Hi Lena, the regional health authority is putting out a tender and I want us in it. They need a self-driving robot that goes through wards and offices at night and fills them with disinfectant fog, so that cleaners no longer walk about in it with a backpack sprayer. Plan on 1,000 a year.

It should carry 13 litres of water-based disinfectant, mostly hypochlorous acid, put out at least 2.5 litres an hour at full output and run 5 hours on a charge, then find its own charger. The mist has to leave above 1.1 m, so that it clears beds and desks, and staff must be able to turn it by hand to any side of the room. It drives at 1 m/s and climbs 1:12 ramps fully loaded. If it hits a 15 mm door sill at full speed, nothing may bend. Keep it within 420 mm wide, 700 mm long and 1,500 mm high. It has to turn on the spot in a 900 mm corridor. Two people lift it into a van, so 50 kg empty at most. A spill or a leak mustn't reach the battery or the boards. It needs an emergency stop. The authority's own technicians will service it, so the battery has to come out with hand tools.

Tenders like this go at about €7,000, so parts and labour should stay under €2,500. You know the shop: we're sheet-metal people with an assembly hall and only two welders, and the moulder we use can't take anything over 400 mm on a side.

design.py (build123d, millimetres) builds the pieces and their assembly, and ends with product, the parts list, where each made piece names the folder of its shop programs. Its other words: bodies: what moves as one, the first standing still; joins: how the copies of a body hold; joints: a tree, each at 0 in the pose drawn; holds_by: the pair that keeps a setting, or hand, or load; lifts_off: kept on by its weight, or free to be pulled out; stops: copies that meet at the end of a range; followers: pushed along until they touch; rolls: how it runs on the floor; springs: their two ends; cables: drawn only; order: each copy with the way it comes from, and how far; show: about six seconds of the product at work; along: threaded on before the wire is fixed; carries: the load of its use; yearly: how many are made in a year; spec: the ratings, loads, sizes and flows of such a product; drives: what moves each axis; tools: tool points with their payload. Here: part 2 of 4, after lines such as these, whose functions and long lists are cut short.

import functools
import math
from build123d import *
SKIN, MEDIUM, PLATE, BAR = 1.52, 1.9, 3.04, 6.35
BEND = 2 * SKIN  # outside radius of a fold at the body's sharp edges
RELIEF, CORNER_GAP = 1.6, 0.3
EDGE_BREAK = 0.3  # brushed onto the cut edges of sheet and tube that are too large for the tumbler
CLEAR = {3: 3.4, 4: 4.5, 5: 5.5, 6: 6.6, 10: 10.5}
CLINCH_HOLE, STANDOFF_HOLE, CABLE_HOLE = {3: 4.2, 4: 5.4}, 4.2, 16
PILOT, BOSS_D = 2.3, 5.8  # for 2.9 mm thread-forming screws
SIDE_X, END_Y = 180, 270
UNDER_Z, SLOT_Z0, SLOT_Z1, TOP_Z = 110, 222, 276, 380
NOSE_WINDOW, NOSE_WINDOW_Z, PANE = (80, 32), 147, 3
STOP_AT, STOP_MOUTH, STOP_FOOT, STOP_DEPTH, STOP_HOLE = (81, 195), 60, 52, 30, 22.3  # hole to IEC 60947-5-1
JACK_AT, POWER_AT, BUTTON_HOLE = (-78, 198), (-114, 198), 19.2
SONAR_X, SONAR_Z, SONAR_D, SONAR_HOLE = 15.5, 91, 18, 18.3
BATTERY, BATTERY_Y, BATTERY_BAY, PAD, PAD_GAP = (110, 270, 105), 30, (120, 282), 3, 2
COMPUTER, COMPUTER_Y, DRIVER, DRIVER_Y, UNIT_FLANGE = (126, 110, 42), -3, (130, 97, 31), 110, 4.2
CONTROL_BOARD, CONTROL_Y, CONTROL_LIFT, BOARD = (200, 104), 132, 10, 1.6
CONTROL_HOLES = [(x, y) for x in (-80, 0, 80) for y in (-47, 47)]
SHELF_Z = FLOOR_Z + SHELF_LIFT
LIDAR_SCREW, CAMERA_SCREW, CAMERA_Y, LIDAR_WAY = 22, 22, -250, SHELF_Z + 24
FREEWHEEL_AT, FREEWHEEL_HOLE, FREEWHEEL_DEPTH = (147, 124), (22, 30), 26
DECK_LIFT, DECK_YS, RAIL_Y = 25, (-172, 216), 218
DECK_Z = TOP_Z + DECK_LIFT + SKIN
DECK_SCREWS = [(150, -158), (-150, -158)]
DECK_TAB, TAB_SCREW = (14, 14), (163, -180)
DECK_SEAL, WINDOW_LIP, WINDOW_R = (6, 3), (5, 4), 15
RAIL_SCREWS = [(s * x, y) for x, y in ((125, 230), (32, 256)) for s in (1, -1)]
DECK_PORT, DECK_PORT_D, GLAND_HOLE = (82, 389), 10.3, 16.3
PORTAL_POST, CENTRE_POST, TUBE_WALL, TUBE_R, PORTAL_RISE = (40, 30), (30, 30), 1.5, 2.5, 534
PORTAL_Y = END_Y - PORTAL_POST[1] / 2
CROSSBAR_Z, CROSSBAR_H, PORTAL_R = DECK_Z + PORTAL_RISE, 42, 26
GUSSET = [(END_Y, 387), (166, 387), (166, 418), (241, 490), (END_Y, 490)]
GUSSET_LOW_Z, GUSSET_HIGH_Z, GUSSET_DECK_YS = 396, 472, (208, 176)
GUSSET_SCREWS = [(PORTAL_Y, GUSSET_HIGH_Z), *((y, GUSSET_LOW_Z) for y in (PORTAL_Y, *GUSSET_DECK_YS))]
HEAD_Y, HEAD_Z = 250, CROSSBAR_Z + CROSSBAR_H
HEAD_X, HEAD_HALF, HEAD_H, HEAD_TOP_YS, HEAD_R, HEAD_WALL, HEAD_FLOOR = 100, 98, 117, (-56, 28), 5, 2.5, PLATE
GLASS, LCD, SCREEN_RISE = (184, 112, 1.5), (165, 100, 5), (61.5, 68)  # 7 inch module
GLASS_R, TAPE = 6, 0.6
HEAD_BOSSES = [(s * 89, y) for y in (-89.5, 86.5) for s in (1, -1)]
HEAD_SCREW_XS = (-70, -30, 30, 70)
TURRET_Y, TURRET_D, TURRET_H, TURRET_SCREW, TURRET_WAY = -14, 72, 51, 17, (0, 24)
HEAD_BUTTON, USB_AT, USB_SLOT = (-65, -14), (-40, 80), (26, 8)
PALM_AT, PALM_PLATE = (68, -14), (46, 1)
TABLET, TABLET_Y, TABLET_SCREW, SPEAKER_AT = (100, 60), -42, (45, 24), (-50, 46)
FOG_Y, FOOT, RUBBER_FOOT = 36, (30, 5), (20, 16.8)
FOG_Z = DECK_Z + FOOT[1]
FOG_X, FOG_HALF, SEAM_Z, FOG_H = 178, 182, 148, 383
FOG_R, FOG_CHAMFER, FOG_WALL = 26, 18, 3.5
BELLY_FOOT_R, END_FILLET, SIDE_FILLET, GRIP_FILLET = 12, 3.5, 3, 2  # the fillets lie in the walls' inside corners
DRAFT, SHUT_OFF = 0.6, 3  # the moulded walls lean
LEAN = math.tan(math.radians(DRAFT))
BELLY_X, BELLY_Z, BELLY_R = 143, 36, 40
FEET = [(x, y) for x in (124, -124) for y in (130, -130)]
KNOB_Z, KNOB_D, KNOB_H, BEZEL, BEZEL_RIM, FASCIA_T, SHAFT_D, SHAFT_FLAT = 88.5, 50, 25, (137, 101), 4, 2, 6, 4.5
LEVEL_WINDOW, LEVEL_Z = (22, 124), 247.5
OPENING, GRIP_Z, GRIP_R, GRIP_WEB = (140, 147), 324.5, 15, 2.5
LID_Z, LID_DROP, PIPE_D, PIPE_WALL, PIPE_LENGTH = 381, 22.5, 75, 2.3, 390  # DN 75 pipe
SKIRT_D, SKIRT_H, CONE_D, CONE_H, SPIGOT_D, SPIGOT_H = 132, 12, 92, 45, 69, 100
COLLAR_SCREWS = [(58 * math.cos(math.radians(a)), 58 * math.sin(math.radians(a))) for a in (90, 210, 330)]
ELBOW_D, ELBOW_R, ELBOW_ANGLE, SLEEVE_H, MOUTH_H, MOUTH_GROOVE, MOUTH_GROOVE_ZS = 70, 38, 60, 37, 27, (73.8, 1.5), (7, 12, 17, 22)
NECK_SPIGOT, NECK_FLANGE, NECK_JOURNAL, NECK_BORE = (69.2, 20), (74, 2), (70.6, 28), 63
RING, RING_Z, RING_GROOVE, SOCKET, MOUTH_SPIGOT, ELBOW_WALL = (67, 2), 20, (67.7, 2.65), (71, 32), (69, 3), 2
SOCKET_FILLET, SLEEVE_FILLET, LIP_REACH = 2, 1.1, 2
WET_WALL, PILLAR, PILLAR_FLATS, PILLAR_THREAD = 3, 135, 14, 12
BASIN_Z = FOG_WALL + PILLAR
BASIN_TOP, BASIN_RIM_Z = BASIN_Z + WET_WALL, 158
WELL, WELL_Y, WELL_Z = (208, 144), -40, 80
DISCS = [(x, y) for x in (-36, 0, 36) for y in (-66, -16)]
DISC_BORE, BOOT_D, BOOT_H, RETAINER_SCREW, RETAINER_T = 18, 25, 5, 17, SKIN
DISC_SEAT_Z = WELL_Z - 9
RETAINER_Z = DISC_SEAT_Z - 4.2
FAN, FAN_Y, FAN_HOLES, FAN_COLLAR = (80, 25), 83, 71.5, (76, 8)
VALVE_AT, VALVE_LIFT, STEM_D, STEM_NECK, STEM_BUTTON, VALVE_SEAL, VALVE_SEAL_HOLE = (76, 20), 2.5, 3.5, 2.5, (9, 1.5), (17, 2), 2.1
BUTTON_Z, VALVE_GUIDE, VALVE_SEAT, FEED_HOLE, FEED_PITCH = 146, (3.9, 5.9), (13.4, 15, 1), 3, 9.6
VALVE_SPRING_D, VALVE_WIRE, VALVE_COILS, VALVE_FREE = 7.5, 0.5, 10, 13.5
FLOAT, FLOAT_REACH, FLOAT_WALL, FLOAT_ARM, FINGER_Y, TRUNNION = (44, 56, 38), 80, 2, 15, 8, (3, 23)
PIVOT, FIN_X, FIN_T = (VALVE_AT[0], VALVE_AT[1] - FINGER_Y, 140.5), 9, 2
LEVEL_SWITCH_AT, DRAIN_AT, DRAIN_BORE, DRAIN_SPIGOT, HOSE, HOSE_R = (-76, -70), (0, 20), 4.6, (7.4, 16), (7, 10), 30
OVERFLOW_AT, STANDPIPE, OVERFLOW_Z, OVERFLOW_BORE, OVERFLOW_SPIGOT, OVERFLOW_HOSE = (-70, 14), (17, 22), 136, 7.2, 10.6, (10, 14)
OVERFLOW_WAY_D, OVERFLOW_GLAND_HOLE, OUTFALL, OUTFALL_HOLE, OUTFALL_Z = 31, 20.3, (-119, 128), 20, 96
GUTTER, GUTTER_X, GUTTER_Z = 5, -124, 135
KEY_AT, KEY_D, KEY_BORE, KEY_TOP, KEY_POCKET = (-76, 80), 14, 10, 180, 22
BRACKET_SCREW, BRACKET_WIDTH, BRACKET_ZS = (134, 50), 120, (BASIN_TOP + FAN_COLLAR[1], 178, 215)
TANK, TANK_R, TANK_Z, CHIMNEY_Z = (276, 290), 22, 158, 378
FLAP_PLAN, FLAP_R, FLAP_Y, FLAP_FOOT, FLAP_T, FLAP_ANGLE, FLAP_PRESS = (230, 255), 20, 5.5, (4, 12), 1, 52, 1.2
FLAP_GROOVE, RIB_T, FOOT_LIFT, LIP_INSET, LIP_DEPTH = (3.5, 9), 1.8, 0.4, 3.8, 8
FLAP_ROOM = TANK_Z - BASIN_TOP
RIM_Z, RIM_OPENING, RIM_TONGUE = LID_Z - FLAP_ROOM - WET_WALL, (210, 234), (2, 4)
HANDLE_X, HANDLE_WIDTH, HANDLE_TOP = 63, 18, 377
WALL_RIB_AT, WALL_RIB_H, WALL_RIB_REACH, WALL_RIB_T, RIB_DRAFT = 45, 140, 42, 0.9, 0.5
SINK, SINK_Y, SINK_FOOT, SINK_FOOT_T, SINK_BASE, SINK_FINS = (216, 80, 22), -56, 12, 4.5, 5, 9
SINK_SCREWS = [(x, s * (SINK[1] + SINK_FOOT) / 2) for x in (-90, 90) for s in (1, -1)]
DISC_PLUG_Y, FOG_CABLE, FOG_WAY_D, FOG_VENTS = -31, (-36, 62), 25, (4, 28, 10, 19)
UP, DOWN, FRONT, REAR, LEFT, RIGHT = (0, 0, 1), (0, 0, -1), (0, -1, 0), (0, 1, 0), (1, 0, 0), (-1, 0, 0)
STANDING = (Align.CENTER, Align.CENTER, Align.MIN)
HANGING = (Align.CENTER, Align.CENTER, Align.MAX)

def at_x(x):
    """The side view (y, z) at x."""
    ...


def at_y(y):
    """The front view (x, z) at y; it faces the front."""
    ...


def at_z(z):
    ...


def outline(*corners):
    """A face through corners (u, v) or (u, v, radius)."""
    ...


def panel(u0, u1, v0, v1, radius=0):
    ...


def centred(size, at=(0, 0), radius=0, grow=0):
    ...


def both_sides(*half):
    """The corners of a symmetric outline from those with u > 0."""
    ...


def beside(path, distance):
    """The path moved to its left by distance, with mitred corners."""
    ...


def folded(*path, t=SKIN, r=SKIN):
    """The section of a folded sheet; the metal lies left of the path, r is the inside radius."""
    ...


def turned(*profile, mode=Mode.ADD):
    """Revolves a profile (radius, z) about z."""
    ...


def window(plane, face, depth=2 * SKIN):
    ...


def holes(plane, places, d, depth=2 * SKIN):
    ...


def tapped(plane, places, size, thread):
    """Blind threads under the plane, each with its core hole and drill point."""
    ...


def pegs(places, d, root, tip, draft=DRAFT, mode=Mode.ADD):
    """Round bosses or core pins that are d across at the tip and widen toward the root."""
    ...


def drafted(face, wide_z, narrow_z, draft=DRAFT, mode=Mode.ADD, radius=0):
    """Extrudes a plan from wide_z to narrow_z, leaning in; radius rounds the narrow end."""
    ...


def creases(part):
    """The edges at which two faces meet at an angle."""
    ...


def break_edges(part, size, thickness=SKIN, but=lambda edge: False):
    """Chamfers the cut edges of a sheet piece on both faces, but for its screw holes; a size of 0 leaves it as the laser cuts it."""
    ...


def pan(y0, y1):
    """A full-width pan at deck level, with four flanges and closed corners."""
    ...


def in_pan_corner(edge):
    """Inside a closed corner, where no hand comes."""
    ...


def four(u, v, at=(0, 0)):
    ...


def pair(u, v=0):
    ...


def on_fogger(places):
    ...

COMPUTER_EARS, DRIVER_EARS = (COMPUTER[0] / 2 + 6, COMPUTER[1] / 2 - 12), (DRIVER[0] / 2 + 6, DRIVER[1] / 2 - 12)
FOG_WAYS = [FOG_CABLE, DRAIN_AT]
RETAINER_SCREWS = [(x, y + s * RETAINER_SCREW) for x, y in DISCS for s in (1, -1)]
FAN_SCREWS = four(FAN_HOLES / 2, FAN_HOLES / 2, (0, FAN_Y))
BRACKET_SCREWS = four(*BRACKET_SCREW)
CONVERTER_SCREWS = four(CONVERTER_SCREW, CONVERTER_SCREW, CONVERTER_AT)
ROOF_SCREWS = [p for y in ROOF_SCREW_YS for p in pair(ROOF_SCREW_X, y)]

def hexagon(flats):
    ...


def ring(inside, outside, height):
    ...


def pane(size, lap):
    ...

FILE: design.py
def make_sonar():
    with BuildPart() as sonar:
        turned((0, -18), (SONAR_D / 2, -18), (SONAR_D / 2, SKIN), (11.5, SKIN), (10.5, SKIN + 3), (7, SKIN + 3), (7, SKIN + 1), (0, SKIN + 1))
        r = SONAR_D / 2
        for s in (1, -1):
            window(Plane.XZ, panel(s * (r - 2.5), s * (r + 1), -14, 0), 2.5)
            extrude(Plane.XZ * outline(*((s * u, z) for u, z in ((r - 1.3, -14.5), (r - 0.3, -14.5), (r - 0.3, -4), (r + 0.5, -0.1), (r - 1.3, -0.1)))), amount=1.5, both=True)  # spring clip
    return sonar.part


# Panel parts; z = 0 is the face that they bear on

def make_stop_switch():
    with BuildPart() as switch:
        turned((0, -40), (10, -40), (10, -14), (11, -14), (11, 0), (14.5, 0), (14.5, 6, 1), (6, 6), (6, 2), (0, 2))
    return switch.part


def make_stop_button():
    with BuildPart() as button:
        turned((0, 2), (6, 2), (6, 11), (15, 11), (15, 20, 2), (11, 20), (10.4, 19.4), (0, 19.4))
    return button.part


def make_palm_button():
    """The emergency stop on the head, with its switch."""
    with BuildPart() as button:
        turned((0, -40), (10, -40), (10, -14), (11, -14), (11, 0), (14.5, 0), (14.5, 6, 1), (8, 6), (8, 12), (20, 12), (20, 21, 3), (0, 21))
    return button.part


def make_push_button():
    with BuildPart() as button:
        turned((0, -32), (8, -32), (8, -14), (9.5, -14), (9.5, 0), (12, 0), (11, 2), (8, 2), (8, 1.5), (7.5, 1.5), (7.5, 3, 0.5), (0, 3))
    return button.part


def make_charging_jack():
    with BuildPart() as jack:
        turned((0, -13), (3.25, -13), (3.25, -8), (4, -8), (4, 0), (5, 0), (5, 2), (2.85, 2), (2.85, -7), (1, -7), (1, 0), (0, 0))
    return jack.part


def make_freewheel_switch():
    """Two poles part a motor from its brake relay, so that the robot can be wheeled; the third opens the stop chain, so that it can't drive unbraked."""
    r = FREEWHEEL_HOLE[1] / 2
    with BuildPart() as switch:
        extrude(centred(FREEWHEEL_HOLE, radius=1, grow=-0.2), amount=-FREEWHEEL_DEPTH)
        extrude(centred(FREEWHEEL_HOLE, radius=2, grow=1.5), amount=2)
        extrude(at_x(0) * outline((-12, 2), (12, 2), (12, 3), (0, 3), (-12, 5.5)), amount=8, both=True)  # rocker
        for s in (1, -1):
            window(at_x(0), panel(s * (r - 2.2), s * r, -12, 0), 5)
            extrude(at_x(0) * outline(*((s * u, z) for u, z in ((r - 1.2, -12.5), (r - 0.2, -12.5), (r - 0.2, -7), (r + 0.6, -PLATE - 0.1), (r - 1.2, -PLATE - 0.1)))), amount=4, both=True)  # spring clip
    return switch.part


def grommet(groove, hole=CABLE_HOLE, bore=13):
    """Its bead springs out behind the sheet."""
    r = hole / 2
    with BuildPart() as bush:
        turned((bore / 2, -groove - 3), (r - 0.4, -groove - 3), (r + 0.6, -groove), (r, -groove), (r, 0), (r + 1.5, 0), (r + 1.5, 1.5), (bore / 2, 1.5, 1))
    return bush.part


# Bought units of the base

def make_battery():
    with BuildPart() as battery:
        Box(*BATTERY, align=STANDING)
        fillet(battery.edges(), 4)
    return battery.part


def cased_unit(size, ears, ribs):
    """A finned electronics case on a mounting flange."""
    with BuildPart() as case:
        extrude(centred((2 * ears[0] + 12, size[1]), radius=3), amount=UNIT_FLANGE)
        extrude(centred(size, radius=3), amount=size[2])
        with Locations(at_z(size[2])), GridLocations(10, 1, ribs, 1):
            Box(6, size[1], 6, align=HANGING, mode=Mode.SUBTRACT)
        with Locations(at_z(size[2] / 2 - 2)), GridLocations(24, size[1], 5, 2):
            Box(16, 6, 10, mode=Mode.SUBTRACT)  # sockets
        holes(Plane.XY, four(*ears), CLEAR[4], UNIT_FLANGE)
    return case.part


def make_navigation_computer():
    return cased_unit(COMPUTER, COMPUTER_EARS, 11)


def make_wheel_driver():
    return cased_unit(DRIVER, DRIVER_EARS, 11)


def make_lidar():
    base = SLOT_Z0 - SHELF_Z - SKIN - 4
    with BuildPart() as lidar:
        extrude(centred((58, 58), radius=8), amount=base)
        turned((0, base), (29, base), (29, base + 3), (20.5, base + 3), (20.5, base + 48, 3), (0, base + 48))
        holes(Plane.XY, four(LIDAR_SCREW, LIDAR_SCREW), 3, 7)
    return lidar.part


def make_depth_camera():
    with BuildPart() as camera:
        extrude(at_y(12) * panel(-45, 45, -25, 0, 8), amount=25)
        holes(at_y(-13), [(x, -12.5) for x in (-28, 0, 28)], 10, 1)
        holes(Plane.XY, pair(CAMERA_SCREW), 3, 7)
    return camera.part


def bare_board(size, places):
    with BuildPart() as board:
        extrude(centred(size), amount=BOARD)
        holes(Plane.XY, places, 3.2)
    return board.part


def make_control_board():
    return bare_board(CONTROL_BOARD, CONTROL_HOLES)


# Deck and portal

def make_deck(edge_break=EDGE_BREAK):
    """Roofs the electronics; it lifts off with the whole fogger on it after two deck screws, two tab screws and four gusset screws."""
    front, knee = DECK_YS[0], TOP_Z + BEND + RELIEF
    tab = folded((front - DECK_TAB[1], TOP_Z), (front + SKIN, TOP_Z), (front + SKIN, knee))
    with BuildPart() as deck:
        pan(*DECK_YS)
        for x, _ in pair(*TAB_SCREW):
            window(at_y(front), centred((DECK_TAB[0] + 2 * RELIEF, 2 * (knee - TOP_Z)), (x, TOP_Z)))
            extrude(at_x(x) * tab, amount=DECK_TAB[0] / 2, both=True)
        holes(at_z(TOP_Z), pair(*TAB_SCREW), CLEAR[4] + 0.5)
        holes(at_z(DECK_Z), DECK_SCREWS + on_fogger(FEET), CLEAR[5] + 0.3)
        holes(at_z(DECK_Z), on_fogger(FOG_WAYS), GLAND_HOLE)
        holes(at_z(DECK_Z), on_fogger([OVERFLOW_AT]), OVERFLOW_GLAND_HOLE)
        holes(at_x(-SIDE_X), [DECK_PORT], DECK_PORT_D)
        for x in (SIDE_X, -SIDE_X):
            holes(at_x(x), [(y, GUSSET_LOW_Z) for y in GUSSET_DECK_YS], CLINCH_HOLE[3])
        break_edges(deck.part, edge_break, but=in_pan_corner)
    return deck.part


DECK_SEAL_CORNERS = both_sides((SIDE_X - 0.5, DECK_Z - BEND - RELIEF / 2, 1), (SIDE_X - 0.5, TOP_Z + 0.5, 1), (SIDE_X - 0.5 - DECK_SEAL[0], TOP_Z + 0.5, 1),
                               (SIDE_X - 0.5 - DECK_SEAL[0], DECK_Z - BEND - RELIEF / 2 - DECK_SEAL[0], 1))


def make_deck_seal():
    """Foam on the foot rail, squeezed by a third; the seam above it is a gutter that leads spills out over the sides."""
    with BuildPart() as seal:
        extrude(outline(*DECK_SEAL_CORNERS), amount=DECK_SEAL[1])
    return seal.part


def make_foot_rail(edge_break=EDGE_BREAK):
    with BuildPart() as rail:
        pan(RAIL_Y, END_Y)
        holes(at_z(DECK_Z), RAIL_SCREWS, CLEAR[5] + 0.3)
        holes(at_z(DECK_Z), [(0, PORTAL_Y)], CABLE_HOLE)
        holes(at_z(DECK_Z), pair(SIDE_X - PORTAL_POST[0] / 2, PORTAL_Y), 6)  # vents of the posts
        for x in (SIDE_X, -SIDE_X):
            holes(at_x(x), [(PORTAL_Y, GUSSET_LOW_Z)], CLINCH_HOLE[3])
        break_edges(rail.part, edge_break, but=in_pan_corner)
    return rail.part


def box_tube(size):
    bar = extrude(centred(size, radius=TUBE_R), amount=PORTAL_RISE)
    chamfer(bar.edges().filter_by(Plane.XY), EDGE_BREAK)
    extrude(centred(size, radius=TUBE_R - TUBE_WALL, grow=-TUBE_WALL), amount=PORTAL_RISE, mode=Mode.SUBTRACT)


def make_portal_post():
    with BuildPart() as tube:
        box_tube(PORTAL_POST)
        holes(at_x(PORTAL_POST[0] / 2), [(0, GUSSET_HIGH_Z - DECK_Z)], CLINCH_HOLE[3])
    return tube.part


def make_centre_post():
    with BuildPart() as tube:
        box_tube(CENTRE_POST)
    return tube.part


def make_crossbar(edge_break=EDGE_BREAK):
    y, x, top = PORTAL_POST[1] / 2, SIDE_X - MEDIUM, CROSSBAR_H - MEDIUM
    with BuildPart() as bar:
        extrude(at_x(0) * folded((-y, top), (-y, 0), (y, 0), (y, top)), amount=x, both=True)
        extrude(at_y(0) * outline(*both_sides((x, 0), (x, top, PORTAL_R - MEDIUM))), amount=y, both=True, mode=Mode.INTERSECT)
        holes(Plane.XY, [(0, 0)], CABLE_HOLE + 4)
        break_edges(bar.part, edge_break)
    return bar.part


def make_crossbar_cap(edge_break=EDGE_BREAK):
    with BuildPart() as cap:
        section = folded((SIDE_X, 0), (SIDE_X, CROSSBAR_H), (-SIDE_X, CROSSBAR_H), (-SIDE_X, 0), t=MEDIUM, r=PORTAL_R - MEDIUM)
        extrude(at_y(0) * section, amount=PORTAL_POST[1] / 2, both=True)
        holes(at_z(CROSSBAR_H), [(0, 0)], CABLE_HOLE)
        holes(at_z(CROSSBAR_H), [(x, 0) for x in HEAD_SCREW_XS], CLINCH_HOLE[4])
        break_edges(cap.part, edge_break, MEDIUM)
    return cap.part


def make_gusset():
    with BuildPart() as gusset:
        extrude(at_x(0) * outline(*((*corner, 2) for corner in GUSSET)), amount=SKIN)
        holes(at_x(0), GUSSET_SCREWS, CLEAR[3] + 0.4)
    return gusset.part


# Head

def head_body(inset):
    """The head's outside, or with inset the room in it."""
    side = beside([(HEAD_HALF, 0), (HEAD_TOP_YS[1], HEAD_H), (HEAD_TOP_YS[0], HEAD_H), (-HEAD_HALF, 0)], inset)
    for foot, top in ((0, 1), (3, 2)):
        side[foot] = tuple(a + (a - b) / 10 for a, b in zip(side[foot], side[top]))
    x = HEAD_X - inset
    with BuildPart() as body:
        extrude(at_x(0) * outline(*side), amount=HEAD_X + 1, both=True)
        extrude(at_y(0) * outline(*both_sides((x, 0), (x - 2, HEAD_H))), amount=2 * HEAD_HALF, both=True, mode=Mode.INTERSECT)
        fillet([e for e in body.edges() if e.center().Z > 1], HEAD_R - inset)
    return body.part


def screen_plane(rear):
    """The middle of a screen on the head's outside, z outward."""
    s = 1 if rear else -1
    foot = Vector(0, s * HEAD_HALF, 0)
    slope = (Vector(0, HEAD_TOP_YS[rear], HEAD_H) - foot).normalized()
    return Plane(foot + slope * SCREEN_RISE[rear], (-s, 0, 0), Vector(-s, 0, 0).cross(slope))


TURRET_SCREWS = pair(TURRET_SCREW, TURRET_Y)


def make_head_shell():
    with BuildPart() as bosses:
        pegs(HEAD_BOSSES, BOSS_D, 26, HEAD_FLOOR)
        pegs(HEAD_BOSSES, PILOT - 0.3, HEAD_FLOOR, 26, 0.5, Mode.SUBTRACT)
        pegs(TURRET_SCREWS, BOSS_D, HEAD_H, HEAD_H - 10)
        add(head_body(1), mode=Mode.INTERSECT)
    with BuildPart() as shell:
        add(head_body(0))
        add(head_body(HEAD_WALL), mode=Mode.SUBTRACT)
        add(bosses.part)
        for rear in (0, 1):
            window(screen_plane(rear), centred(LCD, grow=0.7), HEAD_WALL + 0.5)
        holes(at_z(HEAD_H), TURRET_SCREWS, PILOT, 11)
        holes(at_z(HEAD_H), [(TURRET_WAY[0], TURRET_WAY[1] + TURRET_Y)], 9, HEAD_WALL + 0.1)
        holes(at_z(HEAD_H), [(0, TURRET_Y)], 7, HEAD_WALL + 0.1)  # clears the turret's gate
        holes(at_z(HEAD_H), [HEAD_BUTTON], BUTTON_HOLE, HEAD_WALL + 0.1)
        holes(at_z(HEAD_H), [PALM_AT], STOP_HOLE, HEAD_WALL + 0.1)
    return shell.part


def make_head_floor():
    x, y = HEAD_X - HEAD_WALL - 0.6, PORTAL_Y - HEAD_Y
    with BuildPart() as floor:
        with BuildSketch():
            add(panel(-x, x, 4.5 - HEAD_HALF, HEAD_HALF - 5.3, 3))
            with Locations(USB_AT):
                SlotOverall(*USB_SLOT, mode=Mode.SUBTRACT)
            with Locations(SPEAKER_AT), GridLocations(7, 7, 3, 3):
                Circle(1.8, mode=Mode.SUBTRACT)
        extrude(amount=HEAD_FLOOR)
        holes(Plane.XY, [(u, y) for u in HEAD_SCREW_XS], CLEAR[4])
        holes(Plane.XY, [(0, y)], CABLE_HOLE + 4)
        holes(Plane.XY, HEAD_BOSSES + four(*TABLET_SCREW, (0, TABLET_Y)), CLEAR[3])
    return floor.part


TURRET_REBATE = TURRET_D - 3


def make_turret():
    r, lean = TURRET_D / 2, TURRET_H * LEAN
    with BuildPart() as turret:
        turned((0, 0), (r - lean, 0, 1), (r, TURRET_H), (TURRET_REBATE / 2, TURRET_H), (TURRET_REBATE / 2, TURRET_H - PANE), (r - HEAD_WALL, TURRET_H - PANE), (r - lean - HEAD_WALL, HEAD_WALL, 1), (0, HEAD_WALL))
        holes(Plane.XY, pair(TURRET_SCREW), CLEAR[3], 4)
        holes(Plane.XY, [TURRET_WAY], 9, 4)
    return turret.part


def make_turret_window():
    with BuildPart() as disc:
        Cylinder(TURRET_REBATE / 2 - 0.25, PANE, align=STANDING)
    return disc.part


def make_ceiling_camera():
    with BuildPart() as camera:
        extrude(centred((2 * TURRET_SCREW + 10, 24), radius=4), amount=2)
        Box(22, 24, 26, align=STANDING)
        Cylinder(8, 43, align=STANDING)
        holes(Plane.XY, pair(TURRET_SCREW), CLEAR[3])
    return camera.part


def make_screen_tape():
    with BuildPart() as tape:
        extrude(centred(GLASS, radius=GLASS_R), amount=TAPE)
        window(Plane.XY, centred(LCD, radius=1, grow=1))
    return tape.part


def make_screen():
    with BuildPart() as screen:
        extrude(centred(GLASS, radius=GLASS_R), amount=GLASS[2])
        extrude(centred(LCD), amount=-LCD[2])
    return screen.part


def make_screen_computer():
    places = four(*TABLET_SCREW)
    with BuildPart() as computer:
        extrude(at_z(8) * centred(TABLET, radius=3), amount=BOARD)
        pegs(places, 6, 0, 8, 0)
        with Locations(at_z(8 + BOARD)):
            Box(40, 36, 10, align=STANDING)
            with Locations((34, 0), (-34, 0)):
                Box(14, 30, 7, align=STANDING)
        holes(Plane.XY, places, 3, 7)
    return computer.part


def make_speaker():
    with BuildPart() as speaker:
        turned((16, 0), (20, 0), (20, 3), (11, 9), (11, 16), (0, 16), (0, 4), (8, 4))
    return speaker.part


def make_usb_socket():
    with BuildPart() as socket:
        with BuildSketch():
            SlotOverall(USB_SLOT[0] - 0.4, USB_SLOT[1] - 0.4)
        extrude(amount=12)
        r = USB_SLOT[1] / 2
        for s in (1, -1):
            window(at_x(0), panel(s * (r - 2.2), s * r, 0, 11), 4)
            extrude(at_x(0) * outline(*((s * u, z) for u, z in ((r - 1.2, 11.5), (r - 0.2, 11.5), (r - 0.2, 7), (r + 0.6, HEAD_FLOOR + 0.1), (r - 1.2, HEAD_FLOOR + 0.1)))), amount=3, both=True)  # spring clip
        extrude(centred((32, 14), radius=4), amount=-6)
        with Locations(at_z(-6)):
            Box(12.5, 5, 5.5, align=STANDING, mode=Mode.SUBTRACT)  # USB A
    return socket.part


# Fogger

@functools.cache
def fogger_body(upper, inset):
    """The outside above or below the seam, or with inset the room in it, whose corners are rounded."""
    way, end = (1, FOG_H) if upper else (-1, 0)
    tip, root = end - way * inset, SEAM_Z - way * 60
    half = lambda size, z: size - inset - way * (z - SEAM_Z) * LEAN
    side = outline(*both_sides((half(FOG_HALF, root), root), (half(FOG_HALF, tip), tip, FOG_R - inset)))
    flat = FOG_X - FOG_CHAMFER - inset * math.tan(math.pi / 8)
    if upper:
        front = ((half(FOG_X, SEAM_Z), SEAM_Z), (half(FOG_X, end + 1), end + 1))
    else:
        belly = beside([(0, 0), (BELLY_X, 0), (FOG_X - (SEAM_Z - BELLY_Z) * LEAN, BELLY_Z), (FOG_X, SEAM_Z)], inset)
        foot = tuple(a + (a - b) / 10 for a, b in zip(belly[1], belly[2])) if inset else (*belly[1], BELLY_FOOT_R)
        front = (foot, (*belly[2], BELLY_R - inset), (half(FOG_X, SEAM_Z), SEAM_Z))
    with BuildPart() as body:
        extrude(at_x(0) * side, amount=flat, both=True)
        for face in (at_x(flat) * side, -(at_x(-flat) * side)):
            extrude(face, amount=FOG_CHAMFER, taper=45)
        if inset:
            fillet([e for e in body.edges() if abs(abs(e.center().X) - flat) < 0.01 and abs(e.center().Z - root) > 1], END_FILLET)
        extrude(at_y(0) * outline(*both_sides(*front)), amount=FOG_HALF + 5, both=True, mode=Mode.INTERSECT)
        if inset:
            fillet([e for e in creases(body.part) if abs(e.center().Z - SEAM_Z) > 1], SIDE_FILLET)
    return body.part


def seam_plan(inset):
    """The fogger's plan at the seam."""
    x, y, cut = FOG_X - inset, FOG_HALF - inset, FOG_CHAMFER - inset * (1 - math.tan(math.pi / 8))
    return outline(*both_sides((x - cut, -y), (x, cut - y), (x, y - cut), (x - cut, y)))


def front_plane(z):
    """The fogger's leaning front at height z, z outward."""
    return Plane((0, abs(z - SEAM_Z) * LEAN - FOG_HALF, z), LEFT, (0, -1, math.copysign(LEAN, z - SEAM_Z)))


SEAM_GROOVE, KNOB_HOLE, CONTROL_TAB = (1.2, 2), 10.3, (3, 10)


def control_hole(length=2 * FOG_WALL):
    """The hole for the fog control's bush, with a notch for the tab that keeps it from turning."""
    with BuildPart() as hole:
        with BuildSketch(at_y(FOG_WALL + 2 - FOG_HALF)):
            with Locations((0, KNOB_Z)):
                Circle(KNOB_HOLE / 2)
            add(panel(0, CONTROL_TAB[1] + 0.4, KNOB_Z - CONTROL_TAB[0] / 2 - 0.2, KNOB_Z + CONTROL_TAB[0] / 2 + 0.2))
        extrude(amount=length)
    return hole.part


def make_fogger_base():
    with BuildPart() as groove:
        extrude(at_z(SEAM_Z) * seam_plan(-2), amount=-SEAM_GROOVE[1])
        extrude(at_z(SEAM_Z) * seam_plan(SEAM_GROOVE[0]), amount=-SEAM_GROOVE[1], mode=Mode.SUBTRACT)
    with BuildPart() as base:
        add(fogger_body(False, 0))
        add([fogger_body(False, FOG_WALL), groove.part], mode=Mode.SUBTRACT)
        width, length, pitch, count = FOG_VENTS
        with BuildSketch():
            with Locations((0, SINK_Y), (0, FAN_Y + 20)), GridLocations(pitch, 1, count, 1):
                SlotOverall(length, width, rotation=90)
        extrude(amount=FOG_WALL, taper=3, mode=Mode.SUBTRACT)
        holes(Plane.XY, FEET, CLEAR[5] + 1, FOG_WALL)
        holes(Plane.XY, [(x, y + SINK_Y) for x, y in SINK_SCREWS] + CONVERTER_SCREWS + ROOF_SCREWS, CLEAR[3] + 0.4, FOG_WALL)
        holes(Plane.XY, FOG_WAYS, FOG_WAY_D, FOG_WALL)
        holes(Plane.XY, [OVERFLOW_AT], OVERFLOW_WAY_D, FOG_WALL)
        add(control_hole(), mode=Mode.SUBTRACT)
    return base.part


def make_fogger_foot():
    return ring(CLEAR[5], *FOOT)


def make_basin_pillar():
    with BuildPart() as pillar:
        extrude(hexagon(PILLAR_FLATS), amount=PILLAR)
        tapped(at_z(PILLAR), [(0, 0)], 5, PILLAR_THREAD)
        tapped(Plane.YX, [(0, 0)], 5, PILLAR_THREAD)
    return pillar.part


def grip_recess(grow, radius, back=0):
    """The pocket in the tank housing's back, where the fingers reach under the lid."""
    x, z = OPENING[0] + grow, GRIP_Z - grow
    with BuildPart() as recess:
        extrude(at_y(FOG_HALF + 5) * outline(*both_sides((x - (FOG_H - z) * LEAN, z, radius), (x + 5 * LEAN, FOG_H + 5))), amount=FOG_HALF + 5 - OPENING[1])
        split(bisect_by=Plane((0, OPENING[1] + back, FOG_H - FOG_WALL), LEFT, (0, 1, math.tan(math.radians(SHUT_OFF)))))
    return recess.part


def level_slot(length=0):
    with BuildPart() as slot:
        with BuildSketch(at_y(2 * FOG_WALL - FOG_HALF)):
            with Locations((0, LEVEL_Z)):
                SlotOverall(LEVEL_WINDOW[1], LEVEL_WINDOW[0], rotation=90)
        extrude(amount=length + 2 * FOG_WALL, taper=-1)
    return slot.part


def make_tank_housing():
    with BuildPart() as room:
        add(fogger_body(True, FOG_WALL))
        add(grip_recess(FOG_WALL, GRIP_FILLET + FOG_WALL), mode=Mode.SUBTRACT)
        fillet([e for e in creases(room.part) if e.center().Z > SEAM_Z + 1 and e.bounding_box().max.Y > OPENING[1] + FOG_WALL], GRIP_FILLET)
    with BuildPart() as housing:
        add(fogger_body(True, 0))
        add(room.part, mode=Mode.SUBTRACT)
        add(grip_recess(0, GRIP_FILLET, GRIP_WEB), mode=Mode.SUBTRACT)
        add(grip_recess(0, GRIP_R), mode=Mode.SUBTRACT)  # the window that the tank shows through
        x, y = OPENING[0] + 5 * LEAN, OPENING[1]
        drafted(panel(-x, x, -y, y + 2), FOG_H + 5, FOG_H - 10, mode=Mode.SUBTRACT)
        add(level_slot(), mode=Mode.SUBTRACT)
    return housing.part


def make_housing_bracket():
    """Ties the tank housing to the basin, so that a push on the pipe can't topple it; its screws lie under the tank."""
    foot, knee, top = BRACKET_ZS
    wall = lambda z: FOG_X - FOG_WALL - (z - SEAM_Z) * LEAN
    with BuildPart() as bracket:
        section = folded((BRACKET_SCREW[0] - 8, foot), (wall(knee) - (knee - foot), foot), (wall(knee), knee), (wall(top), top))
        extrude(at_y(0) * section, amount=BRACKET_WIDTH / 2, both=True)
        holes(at_z(foot), BRACKET_SCREWS[:2], CLEAR[3] + 0.6)
    return bracket.part


def make_level_window():
    return pane(LEVEL_WINDOW, 6)


def make_bezel():
    with BuildPart() as bezel:
        extrude(centred(BEZEL, radius=5), amount=PLATE)
        window(Plane.XY, centred(BEZEL, radius=2, grow=-BEZEL_RIM), PLATE)
    return bezel.part


def make_fascia():
    with BuildPart() as fascia:
        extrude(centred(BEZEL, radius=2, grow=-BEZEL_RIM - 0.3), amount=FASCIA_T)
        holes(Plane.XY, [(0, 0)], 32)
    return fascia.part


KNOB_FOOT, KNOB_WALL, KNOB_HUB_Z, KNOB_HUB_D = 3, 2, 7.5, SHAFT_D + 3
CONTROL_BUSH_Z, SHAFT_Z = 10 - FOG_WALL, 20 - FOG_WALL


def shaft_section(grow):
    """A 6 mm control shaft with its flat."""
    with BuildSketch() as section:
        Circle(SHAFT_D / 2 + grow)
        with Locations((0, SHAFT_FLAT - SHAFT_D / 2 + grow)):
            Rectangle(SHAFT_D, SHAFT_D, align=(Align.CENTER, Align.MIN), mode=Mode.SUBTRACT)
    return section.sketch

def make_knob():
    """A spring ring draws its slit hub onto the shaft."""
    r, roof = KNOB_D / 2, KNOB_H - KNOB_WALL
    with BuildPart() as knob:
        turned((r, KNOB_FOOT), (r - 1, KNOB_H - 0.6, 1.5), (r - 4.4, KNOB_H - 0.6), (r - 5, KNOB_H), (0, KNOB_H), (0, roof), (r - 1 - KNOB_WALL, roof, 1), (r - KNOB_WALL, KNOB_FOOT))
        pegs([(0, 0)], KNOB_HUB_D, roof, KNOB_HUB_Z, 0.5)
        drafted(shaft_section(0.06).face(), KNOB_HUB_Z, SHAFT_Z, mode=Mode.SUBTRACT)
        drafted(shaft_section(-0.3).face(), SHAFT_Z, roof, mode=Mode.SUBTRACT)
        drafted(centred((KNOB_HUB_D + 2, 1.2)), KNOB_HUB_Z, roof - 3, mode=Mode.SUBTRACT)
        window(at_z(KNOB_H), panel(-0.6, 0.6, 6 - r, -4), 0.5)  # pointer
    return knob.part


def make_fog_control():
    with BuildPart() as control:
        turned((0, -FOG_WALL - 14), (12, -FOG_WALL - 14), (12, -FOG_WALL), (5, -FOG_WALL), (5, CONTROL_BUSH_Z), (SHAFT_D / 2 + 0.03, CONTROL_BUSH_Z), (SHAFT_D / 2 + 0.03, -8), (0, -8))
        extrude(at_z(-FOG_WALL) * panel(CONTROL_TAB[1] - 2, CONTROL_TAB[1], -CONTROL_TAB[0] / 2, CONTROL_TAB[0] / 2), amount=2.5)
    return control.part


def make_fog_control_shaft():
    with BuildPart() as shaft:
        pegs([(0, 0)], SHAFT_D, -8, SHAFT_Z, 0)
        window(at_x(0), panel(SHAFT_FLAT - SHAFT_D / 2, SHAFT_D, KNOB_HUB_Z - 0.5, KNOB_H), SHAFT_D)
    return shaft.part


BASIN_INSET, WELL_R = FOG_WALL + 0.8, 14
SPIGOT_Z = WELL_Z - WET_WALL - DRAIN_SPIGOT[1]
WELL_SIDE, WELL_BACK = WELL[0] / 2, WELL_Y + WELL[1] / 2


def gutter(grow, x):
    return panel(GUTTER_X - grow, x, -GUTTER / 2 - grow, GUTTER / 2 + grow)


def float_fin(x):
    """A rib on the well's back wall, with an open slot for a trunnion. The tank stands on it, so the valve keeps its height over the pivot."""
    y, r, root = PIVOT[1], TRUNNION[0] / 2, (TANK_Z - WELL_Z) * LEAN
    with BuildPart() as fin:
        drafted(panel(x - FIN_T / 2 - root, x + FIN_T / 2 + root, y - 6 - root, WELL_BACK + 1.5), WELL_Z, TANK_Z)
        window(at_x(x), outline((y - r - 0.2, PIVOT[2] - r, r), (y + r + 0.2, PIVOT[2] - r, r), (y + r + 0.5, TANK_Z), (y - r - 0.5, TANK_Z)))
    return fin.part


def make_basin():
    """Closes the fogger's base; its rim locates the tank housing."""
    under = WELL_Z - WET_WALL
    with BuildPart() as basin:
        drafted(seam_plan(BASIN_INSET), BASIN_RIM_Z, BASIN_Z)
        drafted(seam_plan(BASIN_INSET + WET_WALL), BASIN_RIM_Z, BASIN_TOP, mode=Mode.SUBTRACT, radius=1.2)
        drafted(centred(WELL, (0, WELL_Y), WELL_R + WET_WALL, WET_WALL), BASIN_TOP, under, 1, radius=4.5)
        drafted(centred(WELL, (0, WELL_Y), WELL_R), BASIN_TOP, WELL_Z, 1, Mode.SUBTRACT, 1.5)
        # Seats of the discs, pegs that centre them, bosses of their retainers
        pegs(DISCS, BOOT_D - 1, under, DISC_SEAT_Z)
        pegs(DISCS, DISC_BORE, WELL_Z, DISC_SEAT_Z, mode=Mode.SUBTRACT)
        pegs([(x + s * (BOOT_D / 2 + 2.3), y) for x, y in DISCS for s in (1, -1)], 3, under, RETAINER_Z + 1)
        pegs(RETAINER_SCREWS, BOSS_D, under, RETAINER_Z)
        pegs(RETAINER_SCREWS, PILOT - 0.1, RETAINER_Z, under, mode=Mode.SUBTRACT)
        # The air inlet stands above the slosh
        pegs([(0, FAN_Y)], FAN_COLLAR[0] + 4.5, BASIN_TOP, BASIN_TOP + FAN_COLLAR[1])
        pegs([(0, FAN_Y)], FAN_COLLAR[0], BASIN_Z, BASIN_TOP + FAN_COLLAR[1], mode=Mode.SUBTRACT)
        pegs(FAN_SCREWS, 7.6, BASIN_TOP, BASIN_TOP + FAN_COLLAR[1])
        pegs(FAN_SCREWS, 2.7, BASIN_Z, BASIN_Z + 8.5, 0, Mode.SUBTRACT)
        pegs(BRACKET_SCREWS, BOSS_D + 0.6, BASIN_TOP, BRACKET_ZS[0])
        pegs(BRACKET_SCREWS, PILOT - 0.2, BRACKET_ZS[0], BASIN_TOP - 0.8, mode=Mode.SUBTRACT)
        # Spigot of the drain hose
        pegs([DRAIN_AT], DRAIN_SPIGOT[0], under, SPIGOT_Z)
        pegs([DRAIN_AT], DRAIN_BORE, WELL_Z, SPIGOT_Z, mode=Mode.SUBTRACT)
        # The overflow's standpipe ends below the pan, and passes the open valve's flow 10 mm under the air inlet
        pegs([OVERFLOW_AT], STANDPIPE[1], WELL_Z, OVERFLOW_Z)
        pegs([OVERFLOW_AT], STANDPIPE[0], OVERFLOW_Z, WELL_Z, mode=Mode.SUBTRACT)
        pegs([OVERFLOW_AT], OVERFLOW_SPIGOT, under, SPIGOT_Z)
        pegs([OVERFLOW_AT], OVERFLOW_BORE, WELL_Z, SPIGOT_Z, mode=Mode.SUBTRACT)
        # A gutter leads spills from outside the tank's seal into the well
        drafted(gutter(WET_WALL, -WELL_SIDE - 1), BASIN_Z, GUTTER_Z - WET_WALL)
        drafted(gutter(0, 5 - WELL_SIDE), BASIN_TOP + 3, GUTTER_Z, mode=Mode.SUBTRACT)
        # The key holds a reversed tank 22 mm proud; the level lamp shines from inside it
        pegs([KEY_AT], KEY_D, BASIN_TOP, KEY_TOP)
        pegs([KEY_AT], KEY_BORE - 0.8, BASIN_Z, KEY_TOP - 2, mode=Mode.SUBTRACT)
        # Slotted fins carry the float's trunnions
        for s in (1, -1):
            add(float_fin(PIVOT[0] + s * FIN_X))
        holes(at_z(WELL_Z), [LEVEL_SWITCH_AT], 8.4, WET_WALL)
        holes(at_z(BASIN_TOP), FEET, CLEAR[5] + 1, WET_WALL)
    return basin.part


def make_atomiser_disc():
    """A 20 mm piezo disc in its rubber boot; z = 0 bears on the retainer."""
    with BuildPart() as disc:
        turned((8, 0), (BOOT_D / 2, 0), (BOOT_D / 2, BOOT_H), (8, BOOT_H), (8, 3), (0, 3), (0, 1.8), (8, 1.8))
    return disc.part


def make_disc_retainer():
    with BuildPart() as retainer:
        with BuildSketch():
            add(outline((0, RETAINER_SCREW + 9, 5), (-BOOT_D / 2 - 4.5, 0, 14), (0, -RETAINER_SCREW - 9, 5), (BOOT_D / 2 + 4.5, 0, 14)))
        extrude(amount=-RETAINER_T)
        holes(Plane.XY, [(0, 0)], 14)
        holes(Plane.XY, [(0, RETAINER_SCREW), (0, -RETAINER_SCREW)], CLEAR[3])
    return retainer.part


def make_fan():
    size, depth = FAN
    with BuildPart() as fan:
        extrude(centred((size, size), radius=4), amount=depth)
        Cylinder(size / 2 - 2, depth, align=STANDING, mode=Mode.SUBTRACT)
        Cylinder(16, depth, align=STANDING)
        with Locations(at_z(depth - 1)):
            Box(size - 2, 4, 2)
            Box(4, size - 2, 2)
        with Locations(at_z(depth / 2 - 1)), PolarLocations(25, 7):
            Box(23, 17, 1.2, rotation=(40, 0, 0))
        holes(Plane.XY, four(FAN_HOLES / 2, FAN_HOLES / 2), CLEAR[4], depth)
    return fan.part


def make_level_switch():
    """Two floats on one stem, their reeds in series: the lower opens in a dry well, the upper just under the overflow."""
    with BuildPart() as switch:
        turned((0, -12), (4, -12), (4, 0), (8, 0), (8, 4), (3.5, 4), (3.5, 64), (0, 64))
        for z in (6, 42):
            turned((0, z), (10, z, 2), (10, z + 16, 2), (0, z + 16))  # float
            pegs([(0, 0)], 14, z + 20, z + 22, 0)  # its stop
    return switch.part


def make_level_lamp():
    """A lamp in its push-in plug; z = 0 bears on the basin's underside."""
    with BuildPart() as lamp:
        turned((0, -2), (7, -2), (7, 0), (KEY_BORE / 2 + 0.1, 0), (KEY_BORE / 2 + 0.1, 8), (2.5, 10), (2.5, 20, 2), (0, 20))
    return lamp.part


COUPLING_TAIL = (12, 26)
HOSE_PATH = [(DRAIN_AT[0], DRAIN_AT[1] + FOG_Y, FOG_Z + WELL_Z - WET_WALL - 2), (DRAIN_AT[0], DRAIN_AT[1] + FOG_Y, 356), (-50, 74, 356), (-98, *DECK_PORT), (COUPLING_TAIL[0] + 1 - SIDE_X, *DECK_PORT)]
OVERFLOW_TOP, = on_fogger([OVERFLOW_AT])
OVERFLOW_PATH = [(*OVERFLOW_TOP, HOSE_PATH[0][2]), (*OVERFLOW_TOP, 348), (-125, 68, 326), (*OUTFALL, 300), (*OUTFALL, OUTFALL_Z)]


def hose(corners, size):
    with BuildPart() as tube:
        with BuildLine() as path:
            FilletPolyline(*corners, radius=HOSE_R)
        with BuildSketch(Plane(corners[0], z_dir=DOWN)):
            Circle(size[1] / 2)
            Circle(size[0] / 2, mode=Mode.SUBTRACT)
        sweep(path=path.line)
    return tube.part


def make_drain_hose():
    """From the well through a gland in the deck to the coupling in the deck's side."""
    return hose(HOSE_PATH, HOSE)


def make_overflow_hose():
    """Falls all the way in one length, past the boards and the pack, and ends under the floor plate."""
    return hose(OVERFLOW_PATH, OVERFLOW_HOSE)


def make_outfall_valve():
    """A duckbill on a barb; it keeps the fan's mist in, and opens under the liquid in the hose. It is drawn open."""
    r, bore = OVERFLOW_HOSE[1] / 2, OVERFLOW_BORE / 2
    with BuildPart() as valve:
        turned((bore, 12), (OVERFLOW_HOSE[0] / 2 - 0.3, 12), (OVERFLOW_SPIGOT / 2, 8), (OVERFLOW_SPIGOT / 2, 0), (r, 0), (r, -3), (bore + 0.8, -10), (bore, -10))
    return valve.part


def make_drain_coupling():
    """Stays shut until the drain hose's plug is pushed in; its valve isn't drawn."""
    thread_end, tail_end = COUPLING_TAIL
    with BuildPart() as coupling:
        turned((3.5, 1.5), (6, 1.5, 0.5), (6, 0), (5, 0), (5, -thread_end), (DRAIN_SPIGOT[0] / 2, -thread_end), (DRAIN_SPIGOT[0] / 2, -tail_end), (DRAIN_BORE / 2, -tail_end), (DRAIN_BORE / 2, -10), (0, -10), (0, -8), (3.5, -8))
    return coupling.part


def gland(d, flats, cap, bore):
    r = d / 2
    with BuildPart() as body:
        turned((0, -8), (r, -8), (r, 0), (r - 0.4, 0), (r - 0.4, 5.5), (cap / 2, 5.5), (cap / 2, 19.5), (r - 0.4, 25), (0, 25))
        extrude(hexagon(flats), amount=3.5)
        holes(Plane.XY, [(0, 0)], bore, 25)
    return body.part


def make_rubber_foot():
    with BuildPart() as foot:
        Cone(RUBBER_FOOT[1] / 2, RUBBER_FOOT[0] / 2, FOOT[1], align=HANGING)
    return foot.part


FLOAT_PLATE, FINGER_Z = TRUNNION[0] / 2, BUTTON_Z - PIVOT[2]


def make_float():
    """An air bell on a lever, about its pivot; as it sinks, its finger lifts the tank's valve with ten times its weight."""
    bell, foot = centred(FLOAT, (0, -FLOAT_REACH), 6), -FLOAT_PLATE - FLOAT[2]
    with BuildPart() as lever:
        extrude(bell, amount=FLOAT_PLATE, both=True)
        extrude(panel(-FLOAT_ARM / 2, FLOAT_ARM / 2, -FLOAT_REACH, FINGER_Y + 3, 2), amount=FLOAT_PLATE, both=True)
        drafted(bell, -FLOAT_PLATE, foot)
        drafted(centred(FLOAT, (0, -FLOAT_REACH), 6 - FLOAT_WALL, -FLOAT_WALL), foot, -FLOAT_PLATE, mode=Mode.SUBTRACT)
        with Locations(at_x(0)):
            Cylinder(TRUNNION[0] / 2, TRUNNION[1])
        pegs([(0, FINGER_Y)], TRUNNION[0], 0, FINGER_Z - TRUNNION[0] / 2, 0)
        with Locations((0, FINGER_Y, FINGER_Z - TRUNNION[0] / 2)):
            Sphere(TRUNNION[0] / 2)
    return lever.part


def float_angle(corner, z):
    """How far the float turns until its corner (y, z) reaches the height z."""
    return math.degrees(math.asin((PIVOT[2] - z) / math.hypot(*corner)) - math.atan2(-corner[1], -corner[0]))


FLOAT_TIP = -FLOAT_REACH - FLOAT[1] / 2
FLOAT_SWING = (round(float_angle((FLOAT_TIP, FLOAT_PLATE), TANK_Z), 1), round(float_angle((FLOAT_TIP + FLOAT[2] * LEAN, -FLOAT_PLATE - FLOAT[2]), WELL_Z), 1))
SEAT_Z = TANK_Z + WET_WALL + VALVE_SEAT[2]
STEM_NECK_ZS = (SEAT_Z - BUTTON_Z, SEAT_Z - BUTTON_Z + VALVE_SEAL[1])
STEM_LENGTH = STEM_NECK_ZS[1] + 2.5
STEM_TIP = [(STEM_NECK / 2 - 0.3, STEM_LENGTH), (STEM_D / 2, STEM_NECK_ZS[1] + 0.5)]
STEM_FOOT = [(STEM_D / 2, STEM_BUTTON[1]), (STEM_BUTTON[0] / 2, STEM_BUTTON[1])]


def make_valve_stem():
    """Its spring draws the seal onto the tank's seat whenever the tank is lifted or the well is full."""
    low, high = STEM_NECK_ZS
    with BuildPart() as stem:
        turned((0, STEM_LENGTH), *STEM_TIP, (STEM_D / 2, high), (STEM_NECK / 2, high), (STEM_NECK / 2, low), (STEM_D / 2, low), *STEM_FOOT, (STEM_BUTTON[0] / 2, 0), (0, 0))
    return stem.part


def make_valve_seal():
    return ring(VALVE_SEAL_HOLE, *VALVE_SEAL)


def make_valve_spring():
    return ring(VALVE_SPRING_D - 2 * VALVE_WIRE, VALVE_SPRING_D, TANK_Z - BUTTON_Z - STEM_BUTTON[1])


FLAP_REACH = (FLAP_ROOM + FLAP_PRESS - FLAP_FOOT[1]) * math.tan(math.radians(FLAP_ANGLE))
FLAP_UNDERSIDE = [(FLAP_FOOT[0] / 2, -FLAP_FOOT[1]), (FLAP_FOOT[0] / 2 - FLAP_REACH, -FLAP_ROOM - FLAP_PRESS)]
FLAP_TIP = beside(FLAP_UNDERSIDE, -FLAP_T)[1]


def flap_plan(grow, y=0):
    return centred(FLAP_PLAN, (0, y), FLAP_R + grow, grow)


def make_flap_seal():
    """The lid and the tank's floor each grip one by its foot, at z = 0. The flap only lies on its seat, with about 3 N in all, and what it holds in presses it tighter."""
    half, root = FLAP_FOOT[0] / 2, FLAP_FOOT[0] / 2 - FLAP_T / math.cos(math.radians(FLAP_ANGLE))
    section = outline((-half + 0.5, 0), (half - 0.5, 0), (half, -1.5), *FLAP_UNDERSIDE, FLAP_TIP, (root, -FLAP_FOOT[1]), (-half, -FLAP_FOOT[1]), (-half, -1.5))
    with BuildPart() as seal:
        sweep(Plane.XZ * Pos(FLAP_PLAN[0] / 2, 0) * section, flap_plan(0).outer_wire())
    return seal.part


def flap_groove(z, y=0):
    """Two ribs under the face at z, between which a flap seal's foot is pressed."""
    half, tips = FLAP_GROOVE[0] / 2, z - FLAP_GROOVE[1]
    wide = half + FLAP_GROOVE[1] * LEAN
    with BuildPart() as ribs:
        drafted(flap_plan(half + RIB_T, y), z, tips)
        drafted(flap_plan(wide, y), tips, z, mode=Mode.SUBTRACT)
        drafted(flap_plan(-half, y), z, tips)
        drafted(flap_plan(-half - RIB_T + FLAP_GROOVE[1] * LEAN, y), tips, z, mode=Mode.SUBTRACT)
    return ribs.part


def tank_plan(inset, z=LID_Z):
    """The plan of the tank and its rim at height z."""
    inset += (LID_Z - z) * LEAN
    return centred(TANK, radius=TANK_R - inset, grow=-inset)


VALVE_GUIDE_Z, POCKET_TOP = BUTTON_Z + STEM_BUTTON[1] + VALVE_LIFT, KEY_TOP + 2
FEED_HOLES = [(VALVE_AT[0] + u, VALVE_AT[1]) for u, _ in pair(FEED_PITCH / 2)]
CHIMNEY_BORE, BAFFLE = SPIGOT_D + 0.8, (76, 80)


def wall_rib(half, at):
    """Ties a wall of the tank, half away along x, to its floor."""
    floor = TANK_Z + WET_WALL
    wall, top = half - WET_WALL - (LID_Z - floor) * LEAN, floor + WALL_RIB_H
    root = WALL_RIB_T / 2 + WALL_RIB_H * math.tan(math.radians(RIB_DRAFT))
    with BuildPart() as rib:
        extrude(at_y(at) * outline((wall + 1, floor - 1), (wall - WALL_RIB_REACH, floor - 1), (wall - WALL_RIB_REACH, floor + 2), (wall - 2, top), (wall + 2.5, top)), amount=root, both=True)
        extrude(at_x(0) * outline((at - root, floor - 1), (at + root, floor - 1), (at + WALL_RIB_T / 2, top), (at - WALL_RIB_T / 2, top)), amount=half, mode=Mode.INTERSECT)
    return rib.part


def make_tank():
    """Holds 13 litres; the mist rises through its chimney. It lifts out by the rim's handles, tipped forward past the head."""
    floor = TANK_Z + WET_WALL
    with BuildPart() as baffle:
        pegs([(0, 0)], BAFFLE[1], TANK_Z, BASIN_TOP + 1)
        pegs([(0, 0)], BAFFLE[0], BASIN_TOP + 1, TANK_Z, mode=Mode.SUBTRACT)
        split(bisect_by=Plane((0, 0, TANK_Z), LEFT, (0, 1, LEAN)))
    with BuildPart() as tank:
        drafted(tank_plan(0, RIM_Z), RIM_Z, TANK_Z)
        drafted(tank_plan(WET_WALL, RIM_Z), RIM_Z, floor, mode=Mode.SUBTRACT, radius=1.5)
        add([Rot(0, 0, 90 * k) * wall_rib(TANK[k % 2] / 2, s * WALL_RIB_AT) for k in range(4) for s in (1, -1)])
        add(flap_groove(TANK_Z, FLAP_Y))  # its seal closes the air room over the basin
        add(baffle.part)  # sends the fan's air down over the discs
        # Hollow feet stand over the basin's screws; those on the valve's side are short, so that the float's fins always bear
        for x, y in FEET:
            pegs([(x, y)], 15, TANK_Z, BASIN_TOP + FOOT_LIFT * (x > 0))
        pegs(FEET, 10.6, BASIN_TOP, TANK_Z, mode=Mode.SUBTRACT)
        pegs([(0, 0)], CHIMNEY_BORE + 2 * WET_WALL, floor, CHIMNEY_Z)
        pegs([(0, 0)], CHIMNEY_BORE, TANK_Z, CHIMNEY_Z, mode=Mode.SUBTRACT)
        # Guide, seat and feed holes of the valve
        pegs([VALVE_AT], VALVE_GUIDE[1], TANK_Z, VALVE_GUIDE_Z)
        pegs([VALVE_AT], VALVE_SEAT[1], floor, SEAT_Z, 0)
        pegs([VALVE_AT], VALVE_SEAT[0], floor, SEAT_Z, 0, Mode.SUBTRACT)
        pegs([VALVE_AT], VALVE_GUIDE[0], floor, VALVE_GUIDE_Z, mode=Mode.SUBTRACT)
        pegs(FEED_HOLES, FEED_HOLE, floor, TANK_Z, 0, Mode.SUBTRACT)
        # Pocket for the basin's key
        pegs([KEY_AT], KEY_POCKET + 2 * WET_WALL, floor, POCKET_TOP + WET_WALL)
        pegs([KEY_AT], KEY_POCKET, TANK_Z, POCKET_TOP, mode=Mode.SUBTRACT)
    return tank.part


def handle_plan(x, inset):
    return centred((HANDLE_WIDTH, RIM_OPENING[1] + 2), (x, 0), WET_WALL + 1 - inset, -inset)


def make_tank_rim():
    """Hot-plate welded on the tank. Its ledge holds the walls straight and seats the lid's seal; two hollow bars across it are the tank's handles."""
    ledge, (tongue, depth) = RIM_Z + WET_WALL, RIM_TONGUE
    with BuildPart() as rim:
        drafted(tank_plan(0), LID_Z, RIM_Z)
        drafted(tank_plan(WET_WALL), LID_Z, ledge, mode=Mode.SUBTRACT, radius=1.5)
        drafted(tank_plan(WET_WALL + 0.3, RIM_Z), RIM_Z, RIM_Z - depth)
        drafted(tank_plan(WET_WALL + 0.3 + tongue, RIM_Z), RIM_Z - depth, RIM_Z, mode=Mode.SUBTRACT)
        window(at_z(RIM_Z), centred(RIM_OPENING, radius=12), WET_WALL)
        for x in (HANDLE_X, -HANDLE_X):
            drafted(handle_plan(x, 0), RIM_Z, HANDLE_TOP, radius=3.5)
            drafted(handle_plan(x, WET_WALL), RIM_Z, HANDLE_TOP - WET_WALL, mode=Mode.SUBTRACT, radius=0.7)
    return rim.part


LID_TOP = LID_Z + WET_WALL
LID_PATH = [(FOG_HALF - 1.9, LID_TOP - LID_DROP), (FOG_HALF - 2.3, LID_TOP), (1 - OPENING[1], LID_TOP)]


def make_lid():
    """Its lip centres it in the tank's rim and its seal lies on the ledge; the tank breathes through the chimney's top, where the liquid stays calm."""
    with BuildPart() as lid:
        extrude(at_x(0) * folded(*LID_PATH, t=WET_WALL, r=LID_DROP - WET_WALL - 1), amount=OPENING[0], both=True)
        drafted(panel(1 - OPENING[0], OPENING[0] - 1, -2 * FOG_HALF, 2 * FOG_HALF), LID_TOP - LID_DROP, LID_TOP, mode=Mode.INTERSECT)
        drafted(tank_plan(LIP_INSET), LID_Z, LID_Z - LIP_DEPTH)
        drafted(tank_plan(LIP_INSET + RIB_T), LID_Z - LIP_DEPTH, LID_Z, mode=Mode.SUBTRACT)
        add(flap_groove(LID_Z))
        holes(at_z(LID_TOP), [(0, 0)], SPIGOT_D + 1.2, WET_WALL)
        holes(at_z(LID_TOP), COLLAR_SCREWS, CLEAR[3], WET_WALL)
    return lid.part


def make_collar():
    """z = 0 stands on the lid; the spigot steadies the pipe in the chimney and leads the condensate back."""
    w, socket, spigot, lean = WET_WALL, PIPE_D / 2 + 0.05, SPIGOT_D / 2, SPIGOT_H * LEAN
    skirt = [(SKIRT_D / 2, 0), (SKIRT_D / 2 - 0.4, SKIRT_H), (CONE_D / 2, CONE_H), (socket + 0.45, CONE_H)]
    inside = beside(skirt, w)
    with BuildPart() as bosses:
        pegs(COLLAR_SCREWS, BOSS_D, 30, 0)
        pegs(COLLAR_SCREWS, PILOT - 0.4, 0, 30, 0.5, Mode.SUBTRACT)
        turned((0, 0), *[(r - 1, z) for r, z in skirt[:3]], (0, CONE_H), mode=Mode.INTERSECT)
    with BuildPart() as collar:
        turned(skirt[0], (*skirt[1], 4), (*skirt[2], 2), skirt[3], (socket, w), (spigot - w + 0.5, w), (spigot - w + 0.5 - lean, -SPIGOT_H), (spigot + 0.1 - lean, -SPIGOT_H), (spigot + 0.1, 0),
               (socket + w - 0.4, 0), (socket + w + 0.1, CONE_H - w), inside[2], inside[1], (SKIRT_D / 2 - w, 0))
        add(bosses.part)
    return collar.part


def make_mist_pipe():
    return ring(PIPE_D - 2 * PIPE_WALL, PIPE_D, PIPE_LENGTH)


OUTLET = Plane((0, -ELBOW_R * (1 - math.cos(math.radians(ELBOW_ANGLE))), SLEEVE_H + ELBOW_R * math.sin(math.radians(ELBOW_ANGLE))), LEFT,
               (0, -math.sin(math.radians(ELBOW_ANGLE)), math.cos(math.radians(ELBOW_ANGLE))))


NECK_LOWER = [(NECK_SPIGOT[0] / 2 - 1, -NECK_FLANGE[1] - NECK_SPIGOT[1]), (NECK_SPIGOT[0] / 2, 1 - NECK_FLANGE[1] - NECK_SPIGOT[1]), (NECK_SPIGOT[0] / 2, -NECK_FLANGE[1]), (NECK_FLANGE[0] / 2, -NECK_FLANGE[1])]
NECK_UPPER = [(NECK_JOURNAL[0] / 2 - 1, NECK_JOURNAL[1]), (NECK_JOURNAL[0] / 2, NECK_JOURNAL[1] - 2), (NECK_JOURNAL[0] / 2, 0), (NECK_FLANGE[0] / 2, 0)]


def make_pipe_neck():
    """Cemented into the pipe's raw bore with room for its scatter; it gives the nozzle a turned journal. z = 0 carries the nozzle."""
    root, half = RING_GROOVE[0] / 2, RING_GROOVE[1] / 2
    with BuildPart() as neck:
        turned((NECK_BORE / 2, NECK_LOWER[0][1]), *NECK_LOWER, *NECK_UPPER[::-1], (NECK_BORE / 2, NECK_JOURNAL[1]))
        turned((root, RING_Z - half), (PIPE_D, RING_Z - half), (PIPE_D, RING_Z + half), (root, RING_Z + half), mode=Mode.SUBTRACT)
    return neck.part


ELBOW_BORE, STEP = ELBOW_D / 2 - ELBOW_WALL, 0.5
MOUTH_BORE = MOUTH_SPIGOT[0] + 0.1


def elbow(r, spigot):
    """The bend as a solid of radius r, with the mouth's spigot."""
    with BuildPart() as bend:
        with BuildSketch(at_z(SLEEVE_H)):
            Circle(r)
        revolve(axis=Axis((0, -ELBOW_R, SLEEVE_H), LEFT), revolution_arc=ELBOW_ANGLE)
        with Locations(OUTLET):
            Cylinder(spigot, MOUTH_SPIGOT[1], align=STANDING)
    return bend.part


THROAT, ELBOW_END, CORE_TOP = ELBOW_BORE - 0.2, OUTLET.offset(MOUTH_SPIGOT[1]), SLEEVE_H + 2 * ELBOW_R


def outlet_shaft(r, top=CORE_TOP):
    """The room straight above and below the slanting outlet, with draft; it reaches over the lower lip, so that no feather edge stands there."""
    with BuildPart() as shaft:
        for y in (ELBOW_END.origin.Y, ELBOW_END.origin.Y - LIP_REACH):
            for z in (SLEEVE_H - 1, top):
                with BuildSketch(at_z(z)), Locations((0, y)):
                    grow = (z - ELBOW_END.origin.Z - r) * LEAN
                    Ellipse(r + grow, r * math.cos(math.radians(ELBOW_ANGLE)) + grow)
            loft()
    return shaft.part


def nozzle_cores():
    """The bore, as two straight cores make it: one rises through the socket, the other comes down through the outlet."""
    socket, bore = SOCKET[0] / 2, elbow(ELBOW_BORE, ELBOW_BORE)
    with BuildPart() as lower:
        turned((0, SLEEVE_H), (THROAT, SLEEVE_H), (THROAT - (CORE_TOP - SLEEVE_H) * LEAN, CORE_TOP), (0, CORE_TOP))
        add(bore, mode=Mode.INTERSECT)
        turned((0, 0), (socket + SOCKET[1] * LEAN, 0), (socket, SOCKET[1], SOCKET_FILLET), (THROAT + 2 * LEAN, SLEEVE_H - 2), (THROAT, SLEEVE_H), (0, SLEEVE_H))
    return lower.part, outlet_shaft(THROAT) & bore


def nozzle_outside():
    r, rim = ELBOW_D / 2, PIPE_D / 2 + 0.5
    with BuildPart() as outside:
        turned((0, 0), (rim, 0), (rim, SLEEVE_H - 3 * STEP), (r, SLEEVE_H - 2 * STEP, SLEEVE_FILLET), (r, SLEEVE_H), (0, SLEEVE_H))
        add(elbow(r, MOUTH_SPIGOT[0] / 2))
    return outside.part
